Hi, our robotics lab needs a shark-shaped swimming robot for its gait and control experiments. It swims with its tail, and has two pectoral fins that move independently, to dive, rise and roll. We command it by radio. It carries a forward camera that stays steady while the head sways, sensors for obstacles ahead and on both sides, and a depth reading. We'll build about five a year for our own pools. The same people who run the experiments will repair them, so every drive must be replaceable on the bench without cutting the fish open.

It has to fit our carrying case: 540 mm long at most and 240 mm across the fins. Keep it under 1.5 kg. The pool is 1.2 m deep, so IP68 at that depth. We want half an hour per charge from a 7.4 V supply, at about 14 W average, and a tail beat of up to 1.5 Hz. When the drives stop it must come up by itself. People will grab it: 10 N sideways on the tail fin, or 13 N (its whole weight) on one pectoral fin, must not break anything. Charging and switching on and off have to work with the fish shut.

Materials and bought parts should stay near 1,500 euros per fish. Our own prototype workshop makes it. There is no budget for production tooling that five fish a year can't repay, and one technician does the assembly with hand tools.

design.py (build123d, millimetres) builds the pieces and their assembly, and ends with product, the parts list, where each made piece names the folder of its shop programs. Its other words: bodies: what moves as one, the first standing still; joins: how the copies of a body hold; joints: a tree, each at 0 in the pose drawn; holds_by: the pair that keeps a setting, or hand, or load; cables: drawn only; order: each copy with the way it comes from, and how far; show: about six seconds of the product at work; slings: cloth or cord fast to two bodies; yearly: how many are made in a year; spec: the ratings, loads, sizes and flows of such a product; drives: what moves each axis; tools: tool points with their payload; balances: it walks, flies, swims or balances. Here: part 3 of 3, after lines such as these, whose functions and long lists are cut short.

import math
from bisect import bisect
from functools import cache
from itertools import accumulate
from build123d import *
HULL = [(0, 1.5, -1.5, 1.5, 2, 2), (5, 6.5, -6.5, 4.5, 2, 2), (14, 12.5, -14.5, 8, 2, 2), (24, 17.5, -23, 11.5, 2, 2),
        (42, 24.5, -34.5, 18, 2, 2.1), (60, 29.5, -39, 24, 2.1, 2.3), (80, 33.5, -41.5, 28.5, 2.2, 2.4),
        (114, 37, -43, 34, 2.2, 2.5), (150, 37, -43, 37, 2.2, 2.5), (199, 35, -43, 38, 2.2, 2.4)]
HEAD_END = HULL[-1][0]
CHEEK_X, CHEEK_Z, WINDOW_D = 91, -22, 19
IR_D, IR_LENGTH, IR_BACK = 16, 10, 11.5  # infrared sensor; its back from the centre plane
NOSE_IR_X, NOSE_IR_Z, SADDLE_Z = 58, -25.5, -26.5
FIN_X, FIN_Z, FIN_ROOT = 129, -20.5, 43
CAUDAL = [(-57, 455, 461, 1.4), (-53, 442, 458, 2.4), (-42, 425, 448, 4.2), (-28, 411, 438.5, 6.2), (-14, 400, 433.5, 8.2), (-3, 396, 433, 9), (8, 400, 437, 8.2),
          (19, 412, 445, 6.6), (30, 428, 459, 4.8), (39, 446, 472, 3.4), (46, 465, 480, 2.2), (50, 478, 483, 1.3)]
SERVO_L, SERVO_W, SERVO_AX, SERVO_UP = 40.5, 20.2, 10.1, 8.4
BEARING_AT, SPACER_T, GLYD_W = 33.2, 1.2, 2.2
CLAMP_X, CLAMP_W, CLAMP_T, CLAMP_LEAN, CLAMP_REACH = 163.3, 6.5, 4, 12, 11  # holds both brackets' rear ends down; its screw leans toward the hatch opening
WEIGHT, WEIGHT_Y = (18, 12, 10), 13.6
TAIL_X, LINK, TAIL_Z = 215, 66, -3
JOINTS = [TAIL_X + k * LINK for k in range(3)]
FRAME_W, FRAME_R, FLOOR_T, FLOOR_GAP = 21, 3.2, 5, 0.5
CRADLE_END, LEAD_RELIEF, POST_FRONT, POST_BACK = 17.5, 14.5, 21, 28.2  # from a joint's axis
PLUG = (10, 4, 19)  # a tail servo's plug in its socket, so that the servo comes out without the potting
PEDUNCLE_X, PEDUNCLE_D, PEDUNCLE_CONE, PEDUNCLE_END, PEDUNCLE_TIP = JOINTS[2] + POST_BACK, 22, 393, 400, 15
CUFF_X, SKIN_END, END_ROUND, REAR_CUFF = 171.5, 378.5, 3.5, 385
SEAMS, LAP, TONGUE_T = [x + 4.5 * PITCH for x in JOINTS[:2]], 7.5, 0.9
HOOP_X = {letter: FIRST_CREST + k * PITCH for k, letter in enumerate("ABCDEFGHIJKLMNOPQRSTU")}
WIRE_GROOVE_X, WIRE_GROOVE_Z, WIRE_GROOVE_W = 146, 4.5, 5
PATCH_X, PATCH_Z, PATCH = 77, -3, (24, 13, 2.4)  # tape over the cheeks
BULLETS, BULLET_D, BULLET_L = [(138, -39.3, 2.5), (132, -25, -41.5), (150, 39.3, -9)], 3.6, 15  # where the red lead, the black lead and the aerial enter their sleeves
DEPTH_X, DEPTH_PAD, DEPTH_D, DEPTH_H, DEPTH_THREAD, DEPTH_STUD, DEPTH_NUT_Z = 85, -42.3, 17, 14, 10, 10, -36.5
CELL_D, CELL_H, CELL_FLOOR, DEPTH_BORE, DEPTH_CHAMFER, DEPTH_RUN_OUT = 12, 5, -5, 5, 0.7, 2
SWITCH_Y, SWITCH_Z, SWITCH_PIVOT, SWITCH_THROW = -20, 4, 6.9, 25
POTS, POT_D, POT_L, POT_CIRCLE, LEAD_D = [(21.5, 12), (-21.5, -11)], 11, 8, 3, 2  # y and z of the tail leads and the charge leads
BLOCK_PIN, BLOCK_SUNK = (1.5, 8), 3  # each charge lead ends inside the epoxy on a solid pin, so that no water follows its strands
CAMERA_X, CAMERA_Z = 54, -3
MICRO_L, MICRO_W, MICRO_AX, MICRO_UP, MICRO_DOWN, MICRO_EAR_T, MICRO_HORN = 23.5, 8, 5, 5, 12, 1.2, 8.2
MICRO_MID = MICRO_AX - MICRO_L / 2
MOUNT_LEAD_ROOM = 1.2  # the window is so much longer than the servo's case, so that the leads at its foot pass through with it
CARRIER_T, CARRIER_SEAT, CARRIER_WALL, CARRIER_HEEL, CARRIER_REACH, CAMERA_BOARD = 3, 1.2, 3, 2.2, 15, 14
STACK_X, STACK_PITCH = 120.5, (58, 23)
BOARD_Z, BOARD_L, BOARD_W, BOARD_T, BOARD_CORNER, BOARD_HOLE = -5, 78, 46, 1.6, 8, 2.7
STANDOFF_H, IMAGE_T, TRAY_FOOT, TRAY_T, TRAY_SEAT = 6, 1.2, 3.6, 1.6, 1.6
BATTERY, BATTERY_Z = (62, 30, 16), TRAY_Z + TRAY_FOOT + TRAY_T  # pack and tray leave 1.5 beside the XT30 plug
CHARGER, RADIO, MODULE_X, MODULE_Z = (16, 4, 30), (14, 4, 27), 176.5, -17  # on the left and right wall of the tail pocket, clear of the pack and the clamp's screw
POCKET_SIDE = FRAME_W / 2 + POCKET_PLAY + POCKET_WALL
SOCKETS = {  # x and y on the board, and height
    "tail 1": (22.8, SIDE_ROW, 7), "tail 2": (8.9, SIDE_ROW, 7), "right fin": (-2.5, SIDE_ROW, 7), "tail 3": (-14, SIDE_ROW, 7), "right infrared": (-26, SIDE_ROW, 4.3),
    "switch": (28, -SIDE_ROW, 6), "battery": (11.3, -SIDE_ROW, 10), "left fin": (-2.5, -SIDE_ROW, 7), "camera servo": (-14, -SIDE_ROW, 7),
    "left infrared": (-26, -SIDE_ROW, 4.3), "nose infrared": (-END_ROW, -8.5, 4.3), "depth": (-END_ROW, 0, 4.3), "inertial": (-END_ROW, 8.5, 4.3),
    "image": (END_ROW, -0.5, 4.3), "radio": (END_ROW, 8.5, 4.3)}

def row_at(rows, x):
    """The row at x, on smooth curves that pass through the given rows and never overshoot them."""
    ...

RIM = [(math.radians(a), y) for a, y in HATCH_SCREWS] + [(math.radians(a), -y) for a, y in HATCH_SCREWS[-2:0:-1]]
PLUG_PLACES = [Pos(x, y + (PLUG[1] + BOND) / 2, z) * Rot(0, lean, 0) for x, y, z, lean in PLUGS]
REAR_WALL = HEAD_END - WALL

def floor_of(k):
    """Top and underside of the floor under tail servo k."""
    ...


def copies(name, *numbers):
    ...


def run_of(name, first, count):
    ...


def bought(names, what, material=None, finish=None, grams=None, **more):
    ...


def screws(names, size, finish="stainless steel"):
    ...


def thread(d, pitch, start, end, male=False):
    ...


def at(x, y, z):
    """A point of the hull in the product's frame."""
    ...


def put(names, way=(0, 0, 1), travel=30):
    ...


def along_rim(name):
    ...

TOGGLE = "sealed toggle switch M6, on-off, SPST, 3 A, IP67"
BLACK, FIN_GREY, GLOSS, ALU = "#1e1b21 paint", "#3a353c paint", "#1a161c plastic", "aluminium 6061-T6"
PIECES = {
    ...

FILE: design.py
    **bought("Radio module", "433 MHz serial radio module, 3.3 V 0.3 W", "FR4", "#2456c8 plastic", 2),
    **bought("Charger module", "2S lithium charger module, 5 V in, 8.4 V 0.6 A out, with cell balancing, thermistor input and reverse blocking", "FR4", "black plastic", 3),
    **bought("Camera", "camera module 14 x 14 with wide-angle lens, 3.3 V", "FR4 and plastic", "black plastic", 2.5),
    **bought("Inertial unit", "six-axis inertial sensor module, I2C, 3.3 V", "FR4", "#2456c8 plastic", 0.6),
    **bought("Infrared sensor", "infrared proximity sensor 16 x 10, 3.3 V", "ABS", "dark grey plastic", 3),
    **bought("Pressure sensor", "gel-filled pressure sensor 0 to 2 bar, I2C, 3.3 V, potted, IP68", "epoxy and steel", "black plastic", 1.5),
    **bought("Switch", TOGGLE, "brass and plastic", "nickel plated", 3.4, threads=[thread(6, 0.75, (0, 0, 0.5), (0, 0, 9), True)]),
    **bought("Switch lever", TOGGLE, "brass", "chrome", 0.9),
    **bought("Switch boot", "rubber sealing boot for a toggle switch, with moulded-in nut M6x0.75, hexagon 8", "rubber and brass", "black rubber", 1, threads=[thread(6, 0.75, (0, 0, 0), (0, 0, 2))]),
    **bought("Depth port nut", "thin panel nut M10x1, hexagon 14, 3 thick, brass", "brass", "nickel", 2.5, threads=[thread(DEPTH_THREAD, 1, (0, 0, 0), (0, 0, 3))]),
    **bought("Standoff", "male-female hexagon standoff M2.5 x 6 + 6, 5 across flats, brass", "brass", "brass", 1.15,
             threads=[thread(2.5, 0.45, (0, 0, -0.7), (0, 0, -6), True), thread(2.5, 0.45, (0, 0, STANDOFF_H), (0, 0, STANDOFF_H - 4.5))]),
    **bought("Tail lead potting, Charge lead potting", "epoxy potting resin", "epoxy resin", "black plastic", 0.7),
    **bought("Left groove sealant, Right groove sealant", "marine polyurethane sealant", "polyurethane rubber", "black rubber", 0.7),  # without the wires' beds
    **bought("Servo plug", "keyed servo plug and socket, 3 pins at 2.54, gold plated", "PA6 and brass", "black plastic", 1),  # the pair as one piece
    **bought("Feed-through pin", "solid solder pin 1.5 x 8, gold-plated brass", "brass", "brass", 0.1),
    **bought("Front binding", "waxed polyester whipping twine 0.8", "polyester cord", "black fabric", 0.8, flexible=True),
    **bought("Rear binding", "waxed polyester whipping twine 0.8", "polyester cord", "black fabric", 0.2, flexible=True),
    **bought("Charge plug", "solid gold-plated bullet plug 2 mm, 5 A, sealed onto its lead by a glue-lined sleeve", "PVC and brass", "#2f62d0 plastic", 0.4),
    **bought("Aerial cap", "glue-lined heat-shrink end cap 3.6 x 15", "polyolefin", "#2a9a78 plastic", 0.1),
    **bought("Band tape", "clear adhesive tape, 19 wide", "PVC", "#2c2a2e clear", 1.3),
    **bought("Left tape patch, Right tape patch", "adhesive rubber sealing tape, 13 wide, folded", "rubber", "black rubber", 0.6),
    **bought("Head tape", "adhesive rubber sealing tape, 19 wide", "rubber", GLOSS, 9),
    **bought("Tail tape", "adhesive rubber sealing tape, 13 wide", "rubber", GLOSS, 3),
    **bought("Hatch insert, Dorsal insert, Cover insert, Mount insert, Tang insert", "INSERT M2x4"),
    **bought("Board insert", "INSERT M2.5x4"), **bought("Bracket insert, Clamp insert, Root insert, Peduncle insert, Test port insert", "INSERT M3x4"),
    **screws("Hatch screw, Dorsal rear screw", "ISO4762 M2x6"), **screws("Mount screw", "ISO4762 M2x8"), **screws("Tang screw", "ISO4762 M2x12"),
    **screws("Servo screw, Root screw, Arm screw, Spline screw, Peduncle screw", "ISO4762 M3x8"), **screws("Bracket screw", "ISO4762 M3x10"), **screws("Clamp screw", "ISO4762 M3x20"),
    **bought("Fin horn screw", "ultra-low head socket screw M3 x 6, head 6 x 0.8", "stainless steel A2", "stainless steel", 0.4, threads=[thread(3, 0.5, (0, 0, 0), (0, 0, -6), True)]),
    **bought("Test port screw", "wafer-head socket screw M3 x 6, head 10 x 0.8", "stainless steel A2", "stainless steel", 0.8, threads=[thread(3, 0.5, (0, 0, 0), (0, 0, -6), True)]),
    **screws("Cover screw", "ISO7045 M2x6"), **screws("Dorsal front screw", "ISO7045 M2x6", "black paint"), **screws("Cap screw", "ISO7045 M2x5"),
    **screws("Fin screw", "ISO7045 M2.5x5"), **screws("Horn screw, Tray screw", "ISO7045 M2.5x6"),
    **screws("Camera horn screw", "ISO7045 M1.6x4"), **screws("Shaft screw", "ISO10642 M2x4"),
    **bought("Small screw", "thread-forming pan screw for plastics 1.4 x 4", "stainless steel A2", "stainless steel", 0.1, threads=[thread(1.4, -0.63, (0, 0, 0), (0, 0, -4), True)]),
}

FRAMES = ["Root cradle-1", "First link frame-1", "Second link frame-1", "End frame-1"]
CASES = ["First tail servo-1", "Tail servo-1", "Tail servo-2"]
OUTPUTS = ["First tail servo output-1", "Tail servo output-1", "Tail servo output-2"]
HOOPS = {f"Hoop {letter}-1": x for letter, x in HOOP_X.items()}
SKIN_NAMES, GUIDES = ([f"{place} {name}-1" for place in ("Front", "Middle", "Rear")] for name in ("skin", "guide ring"))
POTTINGS, SEALANTS = ["Tail lead potting-1", "Charge lead potting-1"], ["Left groove sealant-1", "Right groove sealant-1"]
PATCHES = ["Left tape patch-1", "Right tape patch-1"]
LINKS = ["head", "first link", "second link", "end link"]
OUTWARD = {1: (0, -1, 0), 2: (0, 1, 0)}
CLAMP_WAY = (-math.sin(math.radians(CLAMP_LEAN)), 0, math.cos(math.radians(CLAMP_LEAN)))


def fin_body(n):
    return [*(f"{name}-{n}" for name in ("Fin servo output", "Fin horn", "Fin horn screw", "Fin shaft", "Fin bearing inner ring", "Pectoral fin", "Fin screw")), *run_of("Shaft screw", 4 * n - 3, 4)]


def sleeve_parts(n):
    """Skin, hoops and guide rings move with the bending sleeve, a ring by about half of its joint's angle; each counts with the nearest link"""
    places = {**HOOPS, **dict(zip(GUIDES, JOINTS))}
    return [SKIN_NAMES[n - 1], *(name for name, x in places.items() if x > TAIL_X and bisect(JOINTS, x) == n)]


def link_body(n):
    driven = [FRAMES[n], OUTPUTS[n - 1], *(f"{name}-{n}" for name in ("Top arm", "Tail horn", "Spline screw", "Idler bearing outer ring")),
              *run_of("Arm screw", 2 * n - 1, 2), *run_of("Horn screw", 2 * n - 1, 2), *sleeve_parts(n)]
    if n == 3:
        return [*driven, "Peduncle-1", "Caudal fin-1", "Rear binding-1", "Tail tape-1", *(c for name in ("Peduncle insert", "Peduncle screw", "Tang insert", "Tang screw") for c in copies(name, 1, 2))]
    return [*driven, CASES[n], *run_of("Servo screw", 9 + 4 * n, 4), f"Idler pin-{n + 1}", f"Idler bearing inner ring-{n + 1}", f"Servo plug-{n + 1}"]


def fin_servo_steps(n):
    """The servo on its bracket goes down inboard of the rim, and then out, and aft between two insert bosses onto its rests."""
    out = OUTWARD[n]
    return [{"group": f"fin servo {n}", "steps": [{"put": [f"Fin servo bracket-{n}"]}, put([f"Fin servo-{n}", f"Fin servo output-{n}"], out), put(run_of("Servo screw", 4 * n - 3, 4), out)]},
            {"put": [f"@fin servo {n}"], "path": [[0, 0, 7], [-7.2, 0, 5.2], [0, 0, 5.3], [0, -0.6 * out[1], 0], [0, 0, 3], [0, -4.4 * out[1], 0], [0, 0, 5.8], [-6.8, 0, 0], [0, 0, 60]]},
            put(f"Bracket screw-{n}", travel=70)]


def fin_steps(n):
    out = OUTWARD[n]
    return [put(f"Fin horn-{n}", out), put(f"Fin horn screw-{n}", out), put(f"Fin shaft-{n}", out), put(run_of("Shaft screw", 4 * n - 3, 4), out),
            {"group": f"fin bearing {n}", "steps": [{"put": [f"Bearing cover-{n}"]}, put([f"Fin bearing outer ring-{n}", f"Fin bearing inner ring-{n}"], out)]},
            put(f"Flange O-ring-{n}", out), put(f"@fin bearing {n}", out), put(run_of("Cover screw", 6 * n - 5, 6), out),
            put(f"Bearing spacer-{n}", out), put(f"Glyd ring-{n}", out),
            put(f"Seal cap-{n}", out), put(run_of("Cap screw", 4 * n - 3, 4), out), put(f"Pectoral fin-{n}", out), put(f"Fin screw-{n}", (0, 0, -out[1]))]


def link_steps(n):
    """Top arm and horn go onto the servo ahead, and the guide ring over them; the link is built aside, slid in through the ring, and pinned."""
    below, aft = (0, 0, -1), (1, 0, 0)
    steps_aside = [{"put": [FRAMES[n]]}, put([f"Idler bearing outer ring-{n}", f"Idler bearing inner ring-{n}"], below)]
    if n < 3:
        steps_aside += [put([CASES[n], OUTPUTS[n]], OUTWARD[2]), put(run_of("Servo screw", 9 + 4 * n, 4))]
    else:
        steps_aside += [put("@peduncle", aft), put(copies("Peduncle screw", 1, 2), (-1, 0, 0))]
    return [put(f"Top arm-{n}"), put(f"Tail horn-{n}"), put(f"Horn screw-{2 * n - 1}"), put(GUIDES[n - 1], aft, 40), put(f"Horn screw-{2 * n}"), put(f"Spline screw-{n}"),
            {"group": LINKS[n], "steps": steps_aside}, put(f"@{LINKS[n]}", aft, 40), put(f"Idler pin-{n}", below), put(run_of("Arm screw", 2 * n - 1, 2))]


# Servos are centred before their horns go on. Seals are greased, and every screw and pin in metal gets thread locker.
# Each tail servo slides into its cradle from the right, so that its lead runs along the relief.
ORDER = [
    {"put": ["Body shell-1"]}, *along_rim("Hatch insert"), put(run_of("Cover insert", 1, 6), OUTWARD[1]), put(run_of("Cover insert", 7, 6), OUTWARD[2]),
    put(copies("Mount insert", 1, 2) + copies("Board insert", 1, 2) + copies("Bracket insert", 1, 2), travel=70), put(run_of("Root insert", 1, 4), (1, 0, 0), 40),
    put("Clamp insert-1", CLAMP_WAY, 70), put("Test port insert-1", (0, 0, -1)),
    put("Infrared sensor-1", OUTWARD[1]), put("Infrared sensor-2", OUTWARD[2]), put("Left window-1", OUTWARD[1]), put("Right window-1", OUTWARD[2]),
    *({"put": [f"Trim weight-{n}"], "path": [[0, 0, 10], [0, -WEIGHT_Y * out[1], 0], [-70, 0, 0]]} for n, out in OUTWARD.items()),
    {"put": ["Infrared sensor-3"], "path": [[0, 0, 14], [-70, 0, 0]]},
    {"group": "depth sensor", "steps": [{"put": ["Depth sensor housing-1"]}, put("Pressure sensor-1", (0, 0, -1))]},
    put("Depth port nut-1", travel=80), put("Depth port O-ring-1", (0, 0, -1)), put("@depth sensor", (0, 0, -1)),
    *({"put": [name], "path": [[0, side, 0], [0, 0, 8], [-25, 0, 0], [0, -12 * side, 0], [-20, 0, 0], [0, 0, 70]]} for name, side in (("Charger module-1", -1), ("Radio module-1", 1))),
    {"put": ["Switch-1", "Switch lever-1"], "path": [[-9.2, 0, 0], [0, 0, -1.2], [-50, 0, 0], [0, 12, 0], [0, 0, 60]]},
    {"put": ["Switch boot-1"], "path": [[6.2, 0, 0], [0, 0, 1.2], [20, 0, 0]]},
    {"group": "camera unit", "steps": [
        {"put": ["Camera mount-1"]}, {"put": ["Camera servo-1", "Camera servo output-1"], "path": [[0.1 - MOUNT_LEAD_ROOM / 2, 0, 0], [0, 0, -30]]},  # along the window's front edge
        put(copies("Small screw", 1, 2), (0, 0, -1)),
        put("Camera horn-1", (0, 0, -1)), put("Camera horn screw-1", (0, 0, -1)), put("Camera carrier-1", (0, 0, -1)), put(copies("Small screw", 3, 4), (0, 0, -1)),
        put("Inertial unit-1", (0, 0, -1)), put("Camera-1", (-1, 0, 0)), put(copies("Small screw", 5, 6), (-1, 0, 0))]},
    {"put": ["@camera unit"], "path": [[0, 0, 0.3], [45, 0, 0], [0, 0, 60]]}, put(copies("Mount screw", 1, 2), travel=50), put("Nose dome-1", (-1, 0, 0), 50),
    *fin_servo_steps(1), *fin_servo_steps(2), {"put": ["Bracket clamp-1"], "path": [[0, 0, 5], [-30, 0, 0], [0, 0, 50]]}, put("Clamp screw-1", CLAMP_WAY, 70),
    *fin_steps(1), *fin_steps(2),
    {"group": "tail root", "steps": [{"put": [FRAMES[0]]}, put([CASES[0], OUTPUTS[0]], OUTWARD[2]), put(run_of("Servo screw", 9, 4))]},
    put("@tail root", (1, 0, 0), 40), put(run_of("Root screw", 1, 4), (1, 0, 0), 70), put("Servo plug-1", OUTWARD[2]), *link_steps(1), *link_steps(2),
    {"group": "peduncle", "steps": [{"put": ["Peduncle-1"]}, put(copies("Peduncle insert", 1, 2), (-1, 0, 0)), put(copies("Tang insert", 1, 2), OUTWARD[2])]},
    *link_steps(3), put(copies("Servo plug", 2, 3), OUTWARD[2]),
    put(copies("Feed-through pin", 1, 2), (1, 0, 0), 12), *({"put": [name], "in_place": "poured"} for name in POTTINGS),
    {"put": ["Control board-1"], "turn": {"at": at(STACK_X, -BOARD_W / 2, BOARD_Z + 2), "axis": [1, 0, 0], "angle": 20},  # left edge first
     "path": [[0, 0.5, 2.5], [-6, 0, 4.5], [0, 1, 3], [0, 0, 50]]},
    put(run_of("Standoff", 1, 4), travel=60),
    put("Image processing board-1", travel=50), put("Battery tray-1", travel=50), put(run_of("Tray screw", 1, 4), travel=50), put("Battery-1", travel=50),
    {"put": ["Battery strap-1"], "in_place": "wound"},
    {"group": "hatch", "steps": [{"put": ["Hatch-1"]}, put(run_of("Dorsal insert", 1, 4))]},
    put("Hatch O-ring-1", travel=40), put("@hatch", travel=40), *along_rim("Hatch screw"),
    *({"put": [name], "in_place": "poured"} for name in SEALANTS),
    # The hoops are glued into the skin from its wide end, smallest first. The sleeve is drawn on from aft, and comes off whole once tapes and bindings are unwound.
    {"group": "sleeve", "steps": [{"put": [SKIN_NAMES[2]]}, put(SKIN_NAMES[1], (-1, 0, 0)), put(SKIN_NAMES[0], (-1, 0, 0)),
                                  *(put(hoop, (-1, 0, 0), x - CUFF_X + 5) for hoop, x in reversed(HOOPS.items()))]},
    put("@sleeve", (1, 0, 0), PEDUNCLE_END - CUFF_X + 5), *({"put": [name], "in_place": "wound"} for name in ("Front binding-1", "Rear binding-1")),
    put("Test port O-ring-1", (0, 0, -1)), put("Test port screw-1", (0, 0, -1)),
    {"put": ["Head tape-1"], "in_place": "wound"}, {"put": ["Band tape-1"], "in_place": "wound"}, put(PATCHES[0], OUTWARD[1]), put(PATCHES[1], OUTWARD[2]),
    put("Charge plug-1", OUTWARD[1]), put("Charge plug-2", (0, 0, -1)), put("Aerial cap-1", OUTWARD[2]),
    put("Caudal fin-1", (1, 0, 0)), put(copies("Tang screw", 1, 2), OUTWARD[1]), {"put": ["Tail tape-1"], "in_place": "wound"},
    put("Dorsal fin-1"), put(copies("Dorsal front screw", 1, 2) + copies("Dorsal rear screw", 1, 2), travel=60),
]

INSERTS = {"Body shell-1": [("Hatch insert", len(RIM)), ("Cover insert", 12), ("Mount insert", 2), ("Board insert", 2), ("Bracket insert", 2), ("Clamp insert", 1), ("Root insert", 4), ("Test port insert", 1)],
           "Hatch-1": [("Dorsal insert", 4)], "Peduncle-1": [("Peduncle insert", 2), ("Tang insert", 2)]}
CUFFS = [(SKIN_NAMES[0], "Body shell-1", "Front binding-1", "Head tape-1"), (SKIN_NAMES[2], "Peduncle-1", "Rear binding-1", "Tail tape-1")]
JOINS = [
    *([insert, host, "press"] for host, kinds in INSERTS.items() for name, count in kinds for insert in run_of(name, 1, count)),  # knurled, and melted in
    *([name, "Body shell-1", "glue"] for name in ["Nose dome-1", "Left window-1", "Right window-1", *run_of("Infrared sensor", 1, 3), *run_of("Trim weight", 1, 2), *POTTINGS, *SEALANTS, *PATCHES,
                                                  "Band tape-1", "Radio module-1", "Charger module-1"]),
    ["Switch-1", "Body shell-1", "glue"],  # its bush is bedded in sealant, which closes the bulkhead
    ["Pressure sensor-1", "Depth sensor housing-1", "glue"], ["Inertial unit-1", "Camera carrier-1", "glue"],
    ["Battery strap-1", "Battery-1", "tie"], ["Battery strap-1", "Battery tray-1", "tie"],
    *([f"Fin bearing outer ring-{n}", f"Bearing cover-{n}", "press"] for n in (1, 2)),
    *([f"Idler bearing outer ring-{n}", FRAMES[n], "press"] for n in (1, 2, 3)),
    *([pin, POTTINGS[1], "glue"] for pin in copies("Feed-through pin", 1, 2)),
    *([f"Servo plug-{k + 1}", flank, "glue"] for k, flank in enumerate([CASES[0], *FRAMES[1:3]])),  # double-sided tape
    *([a, b, "glue"] for a, b in zip(SKIN_NAMES, SKIN_NAMES[1:])),  # CR contact cement, on the laps and on the hoops
    *([hoop, SKIN_NAMES[bisect(SEAMS, x - LAP)], "glue"] for hoop, x in HOOPS.items()),
    *(join for cuff, seat, binding, tape in CUFFS for join in ([binding, cuff, "tie"], [cuff, seat, "clamp"], [tape, seat, "glue"], [tape, cuff, "glue"])),
]

TAIL_RANGE, GAIT, LAG = 55, [20, 29, 38], 60


def stroke(phase, turn=0, left=0, right=0):
    """A quarter of a tail beat: the wave runs aft, and the camera turns against the head's sway."""
    tail = {f"tail {k + 1}": round(swing * (math.sin(math.radians(phase - k * LAG)) + turn), 1) for k, swing in enumerate(GAIT)}
    return {"move": {**tail, "camera": round(-25 * math.sin(math.radians(phase))), "left fin": left, "right fin": right}, "seconds": 0.35, "steady": True}


SHOW = [*(stroke(90 * k) for k in range(1, 5)), *(stroke(90 * k, 0, -30, -30) for k in range(1, 5)),  # swim, dive
        *(stroke(90 * k, 0.3, 30, -30) for k in range(1, 5)), *(stroke(90 * k, 0, 30, 30) for k in range(1, 5))]  # roll into a turn, rise


def body_at(x):
    """The body that carries a lead there."""
    return "camera" if x < CAMERA_X - 6 else LINKS[bisect(JOINTS, x - CRADLE_END)]


def lead(d, colour, *turns):
    """A lead that starts and ends at the first and last point and rounds off the turns between them."""
    legs = [(Vector(a), Vector(b)) for a, b in zip(turns, turns[1:])]
    spots = [legs[0][0], *((a + b) / 2 for a, b in legs[1:-1]), legs[-1][1]]
    return {"d": d, "finish": f"{colour} plastic", "through": [[body_at(p.X), at(*p), list((b - a).normalized())] for p, (a, b) in zip(spots, legs)]}


def socket(name, rise, shift=0):
    """The last two turns of a lead, which comes down into a socket of the control board."""
    x, y, high = SOCKETS[name]
    return [(STACK_X + x + shift, y, BOARD_Z + BOARD_T + high + up) for up in (rise, 0)]


def potted(plug, turn, first, last):
    """Turns in line with a hole of a potted feed-through."""
    y, z = POTS[plug]
    return [(x, y + POT_CIRCLE * math.sin(math.radians(turn)), z - POT_CIRCLE * math.cos(math.radians(turn))) for x in (first, HEAD_END - POT_L / 2, last)]


def pinned(turn, start):
    """The last two turns of a charge lead, which comes from start to the nearer end of its feed-through pin."""
    end = HEAD_END - BLOCK_SUNK - BLOCK_PIN[1] * (start < HEAD_END)
    return potted(1, turn, start, end)[::2]


def tail_outlet(k):
    """The first turns of a tail servo's lead: out of the case's foot, through the cradle's relief to the right, and forward along the flank."""
    x, z, y = JOINTS[k] + SERVO_AX, floor_of(k)[0] + FRAME_R, PLUG_PLACES[k].position.Y
    return [(x, 1.5, z), (x + 3, 4, z), (x + 3, y, z), (x - 6, y, z)]


def plugged(k, end, run):
    """The last two turns of a lead into the plug of tail servo k: end -1 is the servo's side."""
    return [tuple((PLUG_PLACES[k] * Pos(0, 0, end * (PLUG[2] / 2 + by))).position) for by in (run, 0)]


def grooved(side, z):
    """Turns along a groove under the cuff, from aft."""
    return [(x, side * (row_at(HULL, min(x, HEAD_END))[1] - depth), WIRE_GROOVE_Z + z) for x, depth in ((200, 5.2), (193, 4.2), (172, 2.6), (153, 1.5))]


def fin_lead(side, name):
    front = FIN_X - SERVO_AX
    return lead(LEAD_D, "black", (front, side * 2.5, FIN_Z), (front - 11, side * 2.5, FIN_Z), (front - 13, side * 3, -9), (front - 13, side * 13, -10),
                (front - 9, side * 24.3, -10), (front - 7, side * 24.3, 0), (front - 7, side * 23.5, 13), *socket(name, 9))


def cheek_lead(side, name):
    return lead(1, "grey", (CHEEK_X, side * IR_BACK, CHEEK_Z), (CHEEK_X, side * 3.5, CHEEK_Z), (82, side * 4, -15), (83, side * 12, -10),
                (83, side * 19.3, -9), (84, side * 19.3, 7), *socket(name, 6))


INSIDE, OUTSIDE = HEAD_END - POT_L - 7, HEAD_END + 5
BATTERY_END, SWITCH_LUGS = STACK_X + BATTERY[0] / 2, REAR_WALL - 13.9
CAMERA_BACK = CAMERA_X - CARRIER_REACH
CHARGER_FACE, RADIO_TOP = -POCKET_SIDE - CHARGER[1], MODULE_Z + RADIO[2] / 2

# Rails: 7.4 V from the battery, through a 15 A fuse and the power transistor, to all six servos: 9 A in a hard stroke, 15 A if all stall;
#   5 V, 2 A from one step-down converter, to the image board; 3.3 V, 2 A from the other, to controller, card, radio and sensors.
# Each servo has its own fuse (tail 1: 5 A, camera: 1 A, the others 3 A), and one three-core lead to its socket: supply, ground and a pulse
#   from a timer output. Inside it are driver, potentiometer, and a cut-out that ends a stall after some seconds.
# The toggle and a transistor latch lie in series in the power transistor's gate circuit, and each cuts all drives. The toggle is the isolator, behind the front cuff.
#   The shut fish is worked with a 12 x 5 magnet over a cheek window: the left reed sets the latch, and it stays on; the right reed clears it, and it stays off.
# Infrared sensors: analogue inputs. Inertial unit and depth sensor: I2C. Radio and image board: serial ports. Camera: flat cable to the image board.
# The controller stops the drives when the radio falls silent, and clears the latch when the pack drops under 6.6 V; the fish floats up.
# Charging: 5 V, 1.2 A at the two plugs outside (red and black; the charger blocks the pack from them, so they are dead in the water). It fills the pack
#   at 0.6 A up to 4.2 V a cell over the white lead, which has a plug, and carries both poles, the centre tap for balancing, and the thermistor.
# The yellow lead is the aerial, and its end is capped.
# A lead of several cores is mostly drawn as one cable, and the plugs at the boards are left off
CABLES = [
    lead(2, "red", (BATTERY_END, -4, 17), (159, -4, 17), (159, -19.1, 12), (146, -19.1, 12), (138, -19.1, 17), *socket("battery", 10, -2.5)),
    lead(2, "black", (BATTERY_END, -6.5, 14.5), (157, -6.5, 14.5), (157, -19.1, 9.5), (146, -19.1, 9.5), *socket("battery", 6, 2.5)),
    lead(1.6, "white", (BATTERY_END, -9, 19.5), (158, -9, 19.5), (165, -16.3, 17), (172, -16.3, 10), (172, -16.3, MODULE_Z + CHARGER[2] / 2 - 2)),
    lead(1, "red", (SWITCH_LUGS, SWITCH_Y, SWITCH_Z + 4.7), (170, SWITCH_Y, SWITCH_Z + 4.7), *socket("switch", 7, -1)),
    lead(1, "black", (SWITCH_LUGS, SWITCH_Y, SWITCH_Z), (172, SWITCH_Y, SWITCH_Z), (162, -19.5, 7), *socket("switch", 4.5, 1)),
    *(lead(LEAD_D, "black", *tail_outlet(k), *plugged(k, -1, run)) for k, run in enumerate((5, 6, 6))),
    lead(LEAD_D, "black", *plugged(0, 1, 6.5)[::-1], (207, 18.5, 12), *potted(0, 270, OUTSIDE - 3, INSIDE + 2), (158, 19.1, 11), *socket("tail 1", 7.4)),
    lead(LEAD_D, "black", *plugged(1, 1, 6)[::-1], (235, 12.8, 20), (233, 7.5, 25), (224, 6.5, 25.5), (210, 6.5, 26), (205, 17, 21),
         *potted(0, 180, OUTSIDE - 2, INSIDE), (160, 19.1, 14.5), *socket("tail 2", 10)),
    lead(LEAD_D, "black", *plugged(2, 1, 6)[::-1], (301, 13.5, 22), (298, 6, 22.5), (290, 6, 22.5), (270, 6, 23), (258, 3, 20), (246, 3, 26), (230, 4, 28.5), (222, 8.5, 27),
         (209, 9.5, 26), (207.5, 19, 17), *potted(0, 90, OUTSIDE - 1, INSIDE), (160, 22.3, 10), (125, 22.3, 14), *socket("tail 3", 12)),
    fin_lead(-1, "left fin"), fin_lead(1, "right fin"), cheek_lead(-1, "left infrared"), cheek_lead(1, "right infrared"),
    lead(1, "grey", (NOSE_IR_X + IR_LENGTH, 0, NOSE_IR_Z), (79, 0, NOSE_IR_Z), (80.5, -2, -12), (80.5, -1.5, 4.5), *socket("nose infrared", 4.1)),
    lead(1, "grey", (DEPTH_X, 0, DEPTH_PAD + CELL_FLOOR), (DEPTH_X, 0, -26), (80.5, 2, -18), (80.5, 6.5, -5), (80.5, 6.5, 5), *socket("depth", 4.1)),
    lead(1, "grey", (CAMERA_X - CARRIER_REACH / 2, 5.5, -14.7), (CAMERA_X - CARRIER_REACH / 2, 14, -14.7), (58, 15, -10), (62, 13, 5), (75, 10, 6), *socket("inertial", 5)),
    *(lead(0.9, colour, (CAMERA_X - MICRO_MID + MICRO_L / 2, 0, 7 + k), (79.5, 0, 7 + k), (82, -10.5, 11 + k), (88, -20, 12 + k), *socket("camera servo", 8 + k, 2.5 * k))
      for k, colour in enumerate(("orange", "red", "brown"), -1)),
    lead(0.4, "#c8862c", (CAMERA_BACK - 0.6, 0, CAMERA_Z + CAMERA_BOARD / 2), (CAMERA_BACK - 0.6, 0, 8.5), (46, 2, 11), (55, 10, 7), (72, 7, 10), (83, 2, 9), (85.5, 1, 5),
         (STACK_X - 32, 1, 5)),
    lead(1, "grey", (STACK_X + 32, 0, 5), *socket("image", 4.1)),
    *(lead(0.8, colour, *((x, y + k - 1.5, z) for x, y, z in [(171, 17, RADIO_TOP), (171, 17, 6), (163, 17, 6), (162, 10, 6), *socket("radio", 5.1)]))
      for k, colour in enumerate(("white", "green", "black", "red"))),
    lead(LEAD_D, "#f0dc28", (177, 15.5, RADIO_TOP), (177, 16, 3), *potted(0, 0, INSIDE - 4, OUTSIDE - 1),
         (206, 19, 2), (204, 23, -4), (203, 27, 2), *grooved(1, 0),
         (145, 38.6, 4), (134, 39, 2), (122, 42, 2), (104, 39, 0), (104, 38.5, -10), (118, 40.5, -6), (134, 40.5, -7), (143, 40, -9), BULLETS[2]),
    lead(LEAD_D, "#dc2434", (173, CHARGER_FACE, -26), (173, -25, -21), *pinned(270, INSIDE - 7)),
    lead(LEAD_D, "black", (179, CHARGER_FACE, -26), (179, -22.5, -22), (180, -21, -12), *pinned(90, INSIDE + 1)),
    lead(LEAD_D, "#dc2434", *pinned(270, OUTSIDE - 1)[::-1], (205, -25, -5), (203, -27, 2), *grooved(-1, -1.1)[:-1],
         (155, -35.8, 3.4), (149, -39, 3.2), (147, -39.5, -4), (144, -40.5, -12), (141.5, -40.5, -27), (131, -40.5, -35), (118, -40.5, -29), (114, -40.2, -14), (103, -37.8, -10), (PATCH_X + PATCH[0] / 2, -35.8, -9),
         (PATCH_X + PATCH[0] / 2, -36.2, 2.5), (112, -38.2, 2.5), (128, *BULLETS[0][1:]), BULLETS[0]),
    lead(LEAD_D, "black", *pinned(90, OUTSIDE + 2)[::-1], (208, -23, -6), (204, -27, 5.5), *grooved(-1, 1.1)[:-1],
         (155, -35.5, 5.6), (152, -41, 5.4), (153, -39, -6), (153, -37, -20), (152, -31, -34), (150, -22, -41), (135, -16, -43), (109, -13, -43.5), (109, -25, -41.5), (122, *BULLETS[1][1:]), BULLETS[1]),
]

product = {
    "name": "Robotic shark, a swimming robot fish with pectoral fins",
    "yearly": 5,
    "pieces": PIECES,
    "bodies": {"head": ["Body shell-1"], "left fin": fin_body(1), "right fin": fin_body(2), **{LINKS[n]: link_body(n) for n in (1, 2, 3)},
               "camera": ["Camera servo output-1", "Camera horn-1", "Camera horn screw-1", "Camera carrier-1", "Camera-1", "Inertial unit-1", *run_of("Small screw", 3, 4)],
               "switch lever": ["Switch lever-1"]},
    "joins": JOINS,
    "joints": [
        {"name": "camera", "type": "hinge", "on": "head", "moves": "camera", "at": at(CAMERA_X, 0, CAMERA_Z), "axis": [0, 0, 1], "range": [-45, 45]},
        *({"name": name, "type": "hinge", "on": "head", "moves": name, "at": at(FIN_X, side * BEARING_AT, FIN_Z), "axis": [0, 1, 0], "range": [-45, 45]}
          for name, side in (("left fin", -1), ("right fin", 1))),
        *({"name": f"tail {k + 1}", "type": "hinge", "on": LINKS[k], "moves": LINKS[k + 1], "at": at(JOINTS[k], 0, TAIL_Z), "axis": [0, 0, 1], "range": [-TAIL_RANGE, TAIL_RANGE]}
          for k in range(3)),
        {"name": "switch", "type": "hinge", "on": "head", "moves": "switch lever", "at": at(REAR_WALL + SWITCH_PIVOT, SWITCH_Y, SWITCH_Z), "axis": [0, 1, 0],
         "range": [0, SWITCH_THROW], "holds_by": ["Switch-1", "Switch lever-1"]},
    ],
    # rated is a third of the stall torque, which is the peak
    "drives": [
        {"joint": "camera", "by": ["Camera servo-1", "Camera servo output-1"], "rated": 0.07, "peak": 0.2, "speed": 600},
        *({"joint": name, "by": [f"Fin servo-{n}", f"Fin servo output-{n}"], "rated": 0.3, "peak": 0.9, "speed": 660} for n, name in ((1, "left fin"), (2, "right fin"))),
        {"joint": "tail 1", "by": [CASES[0], OUTPUTS[0]], "rated": 0.53, "peak": 1.6, "speed": 1000},
        *({"joint": f"tail {k + 1}", "by": [CASES[k], OUTPUTS[k]], "rated": 0.3, "peak": 0.9, "speed": 660} for k in (1, 2)),
    ],
    "tools": [{"on": "Caudal fin-1", "at": at(CAUDAL[-1][2], 0, CAUDAL[-1][0]), "payload_kg": 0}],  # it carries only its own sensors
    # the rubber sleeve is bound to head and peduncle, and the guide rings carry it between them; it unfolds and stretches, and is no stop
    "slings": [[name, LINKS[k], LINKS[k + 1]] for k, name in enumerate(SKIN_NAMES)],
    "cables": CABLES,
    "order": ORDER,
    "show": SHOW,
    "balances": True,
    "spec": {"size": [483, 208, None], "grams": 1350, "volts": 7.4, "watts": 14, "run_hours": 0.5, "depth_m": 1.2, "ip": 68,
             # for strength: a push on the caudal fin that stalls the tail (swimming gives about 2 N), and the whole weight on one pectoral fin
             "loads": [{"on": "Caudal fin-1", "newtons": 10, "way": [0, 1, 0], "at": at(430, 0, TAIL_Z)},
                       {"on": "Pectoral fin-1", "newtons": 13, "way": [0, 0, 1], "at": at(FIN_X + 15, -FIN_ROOT - 30, FIN_Z)}]},
}
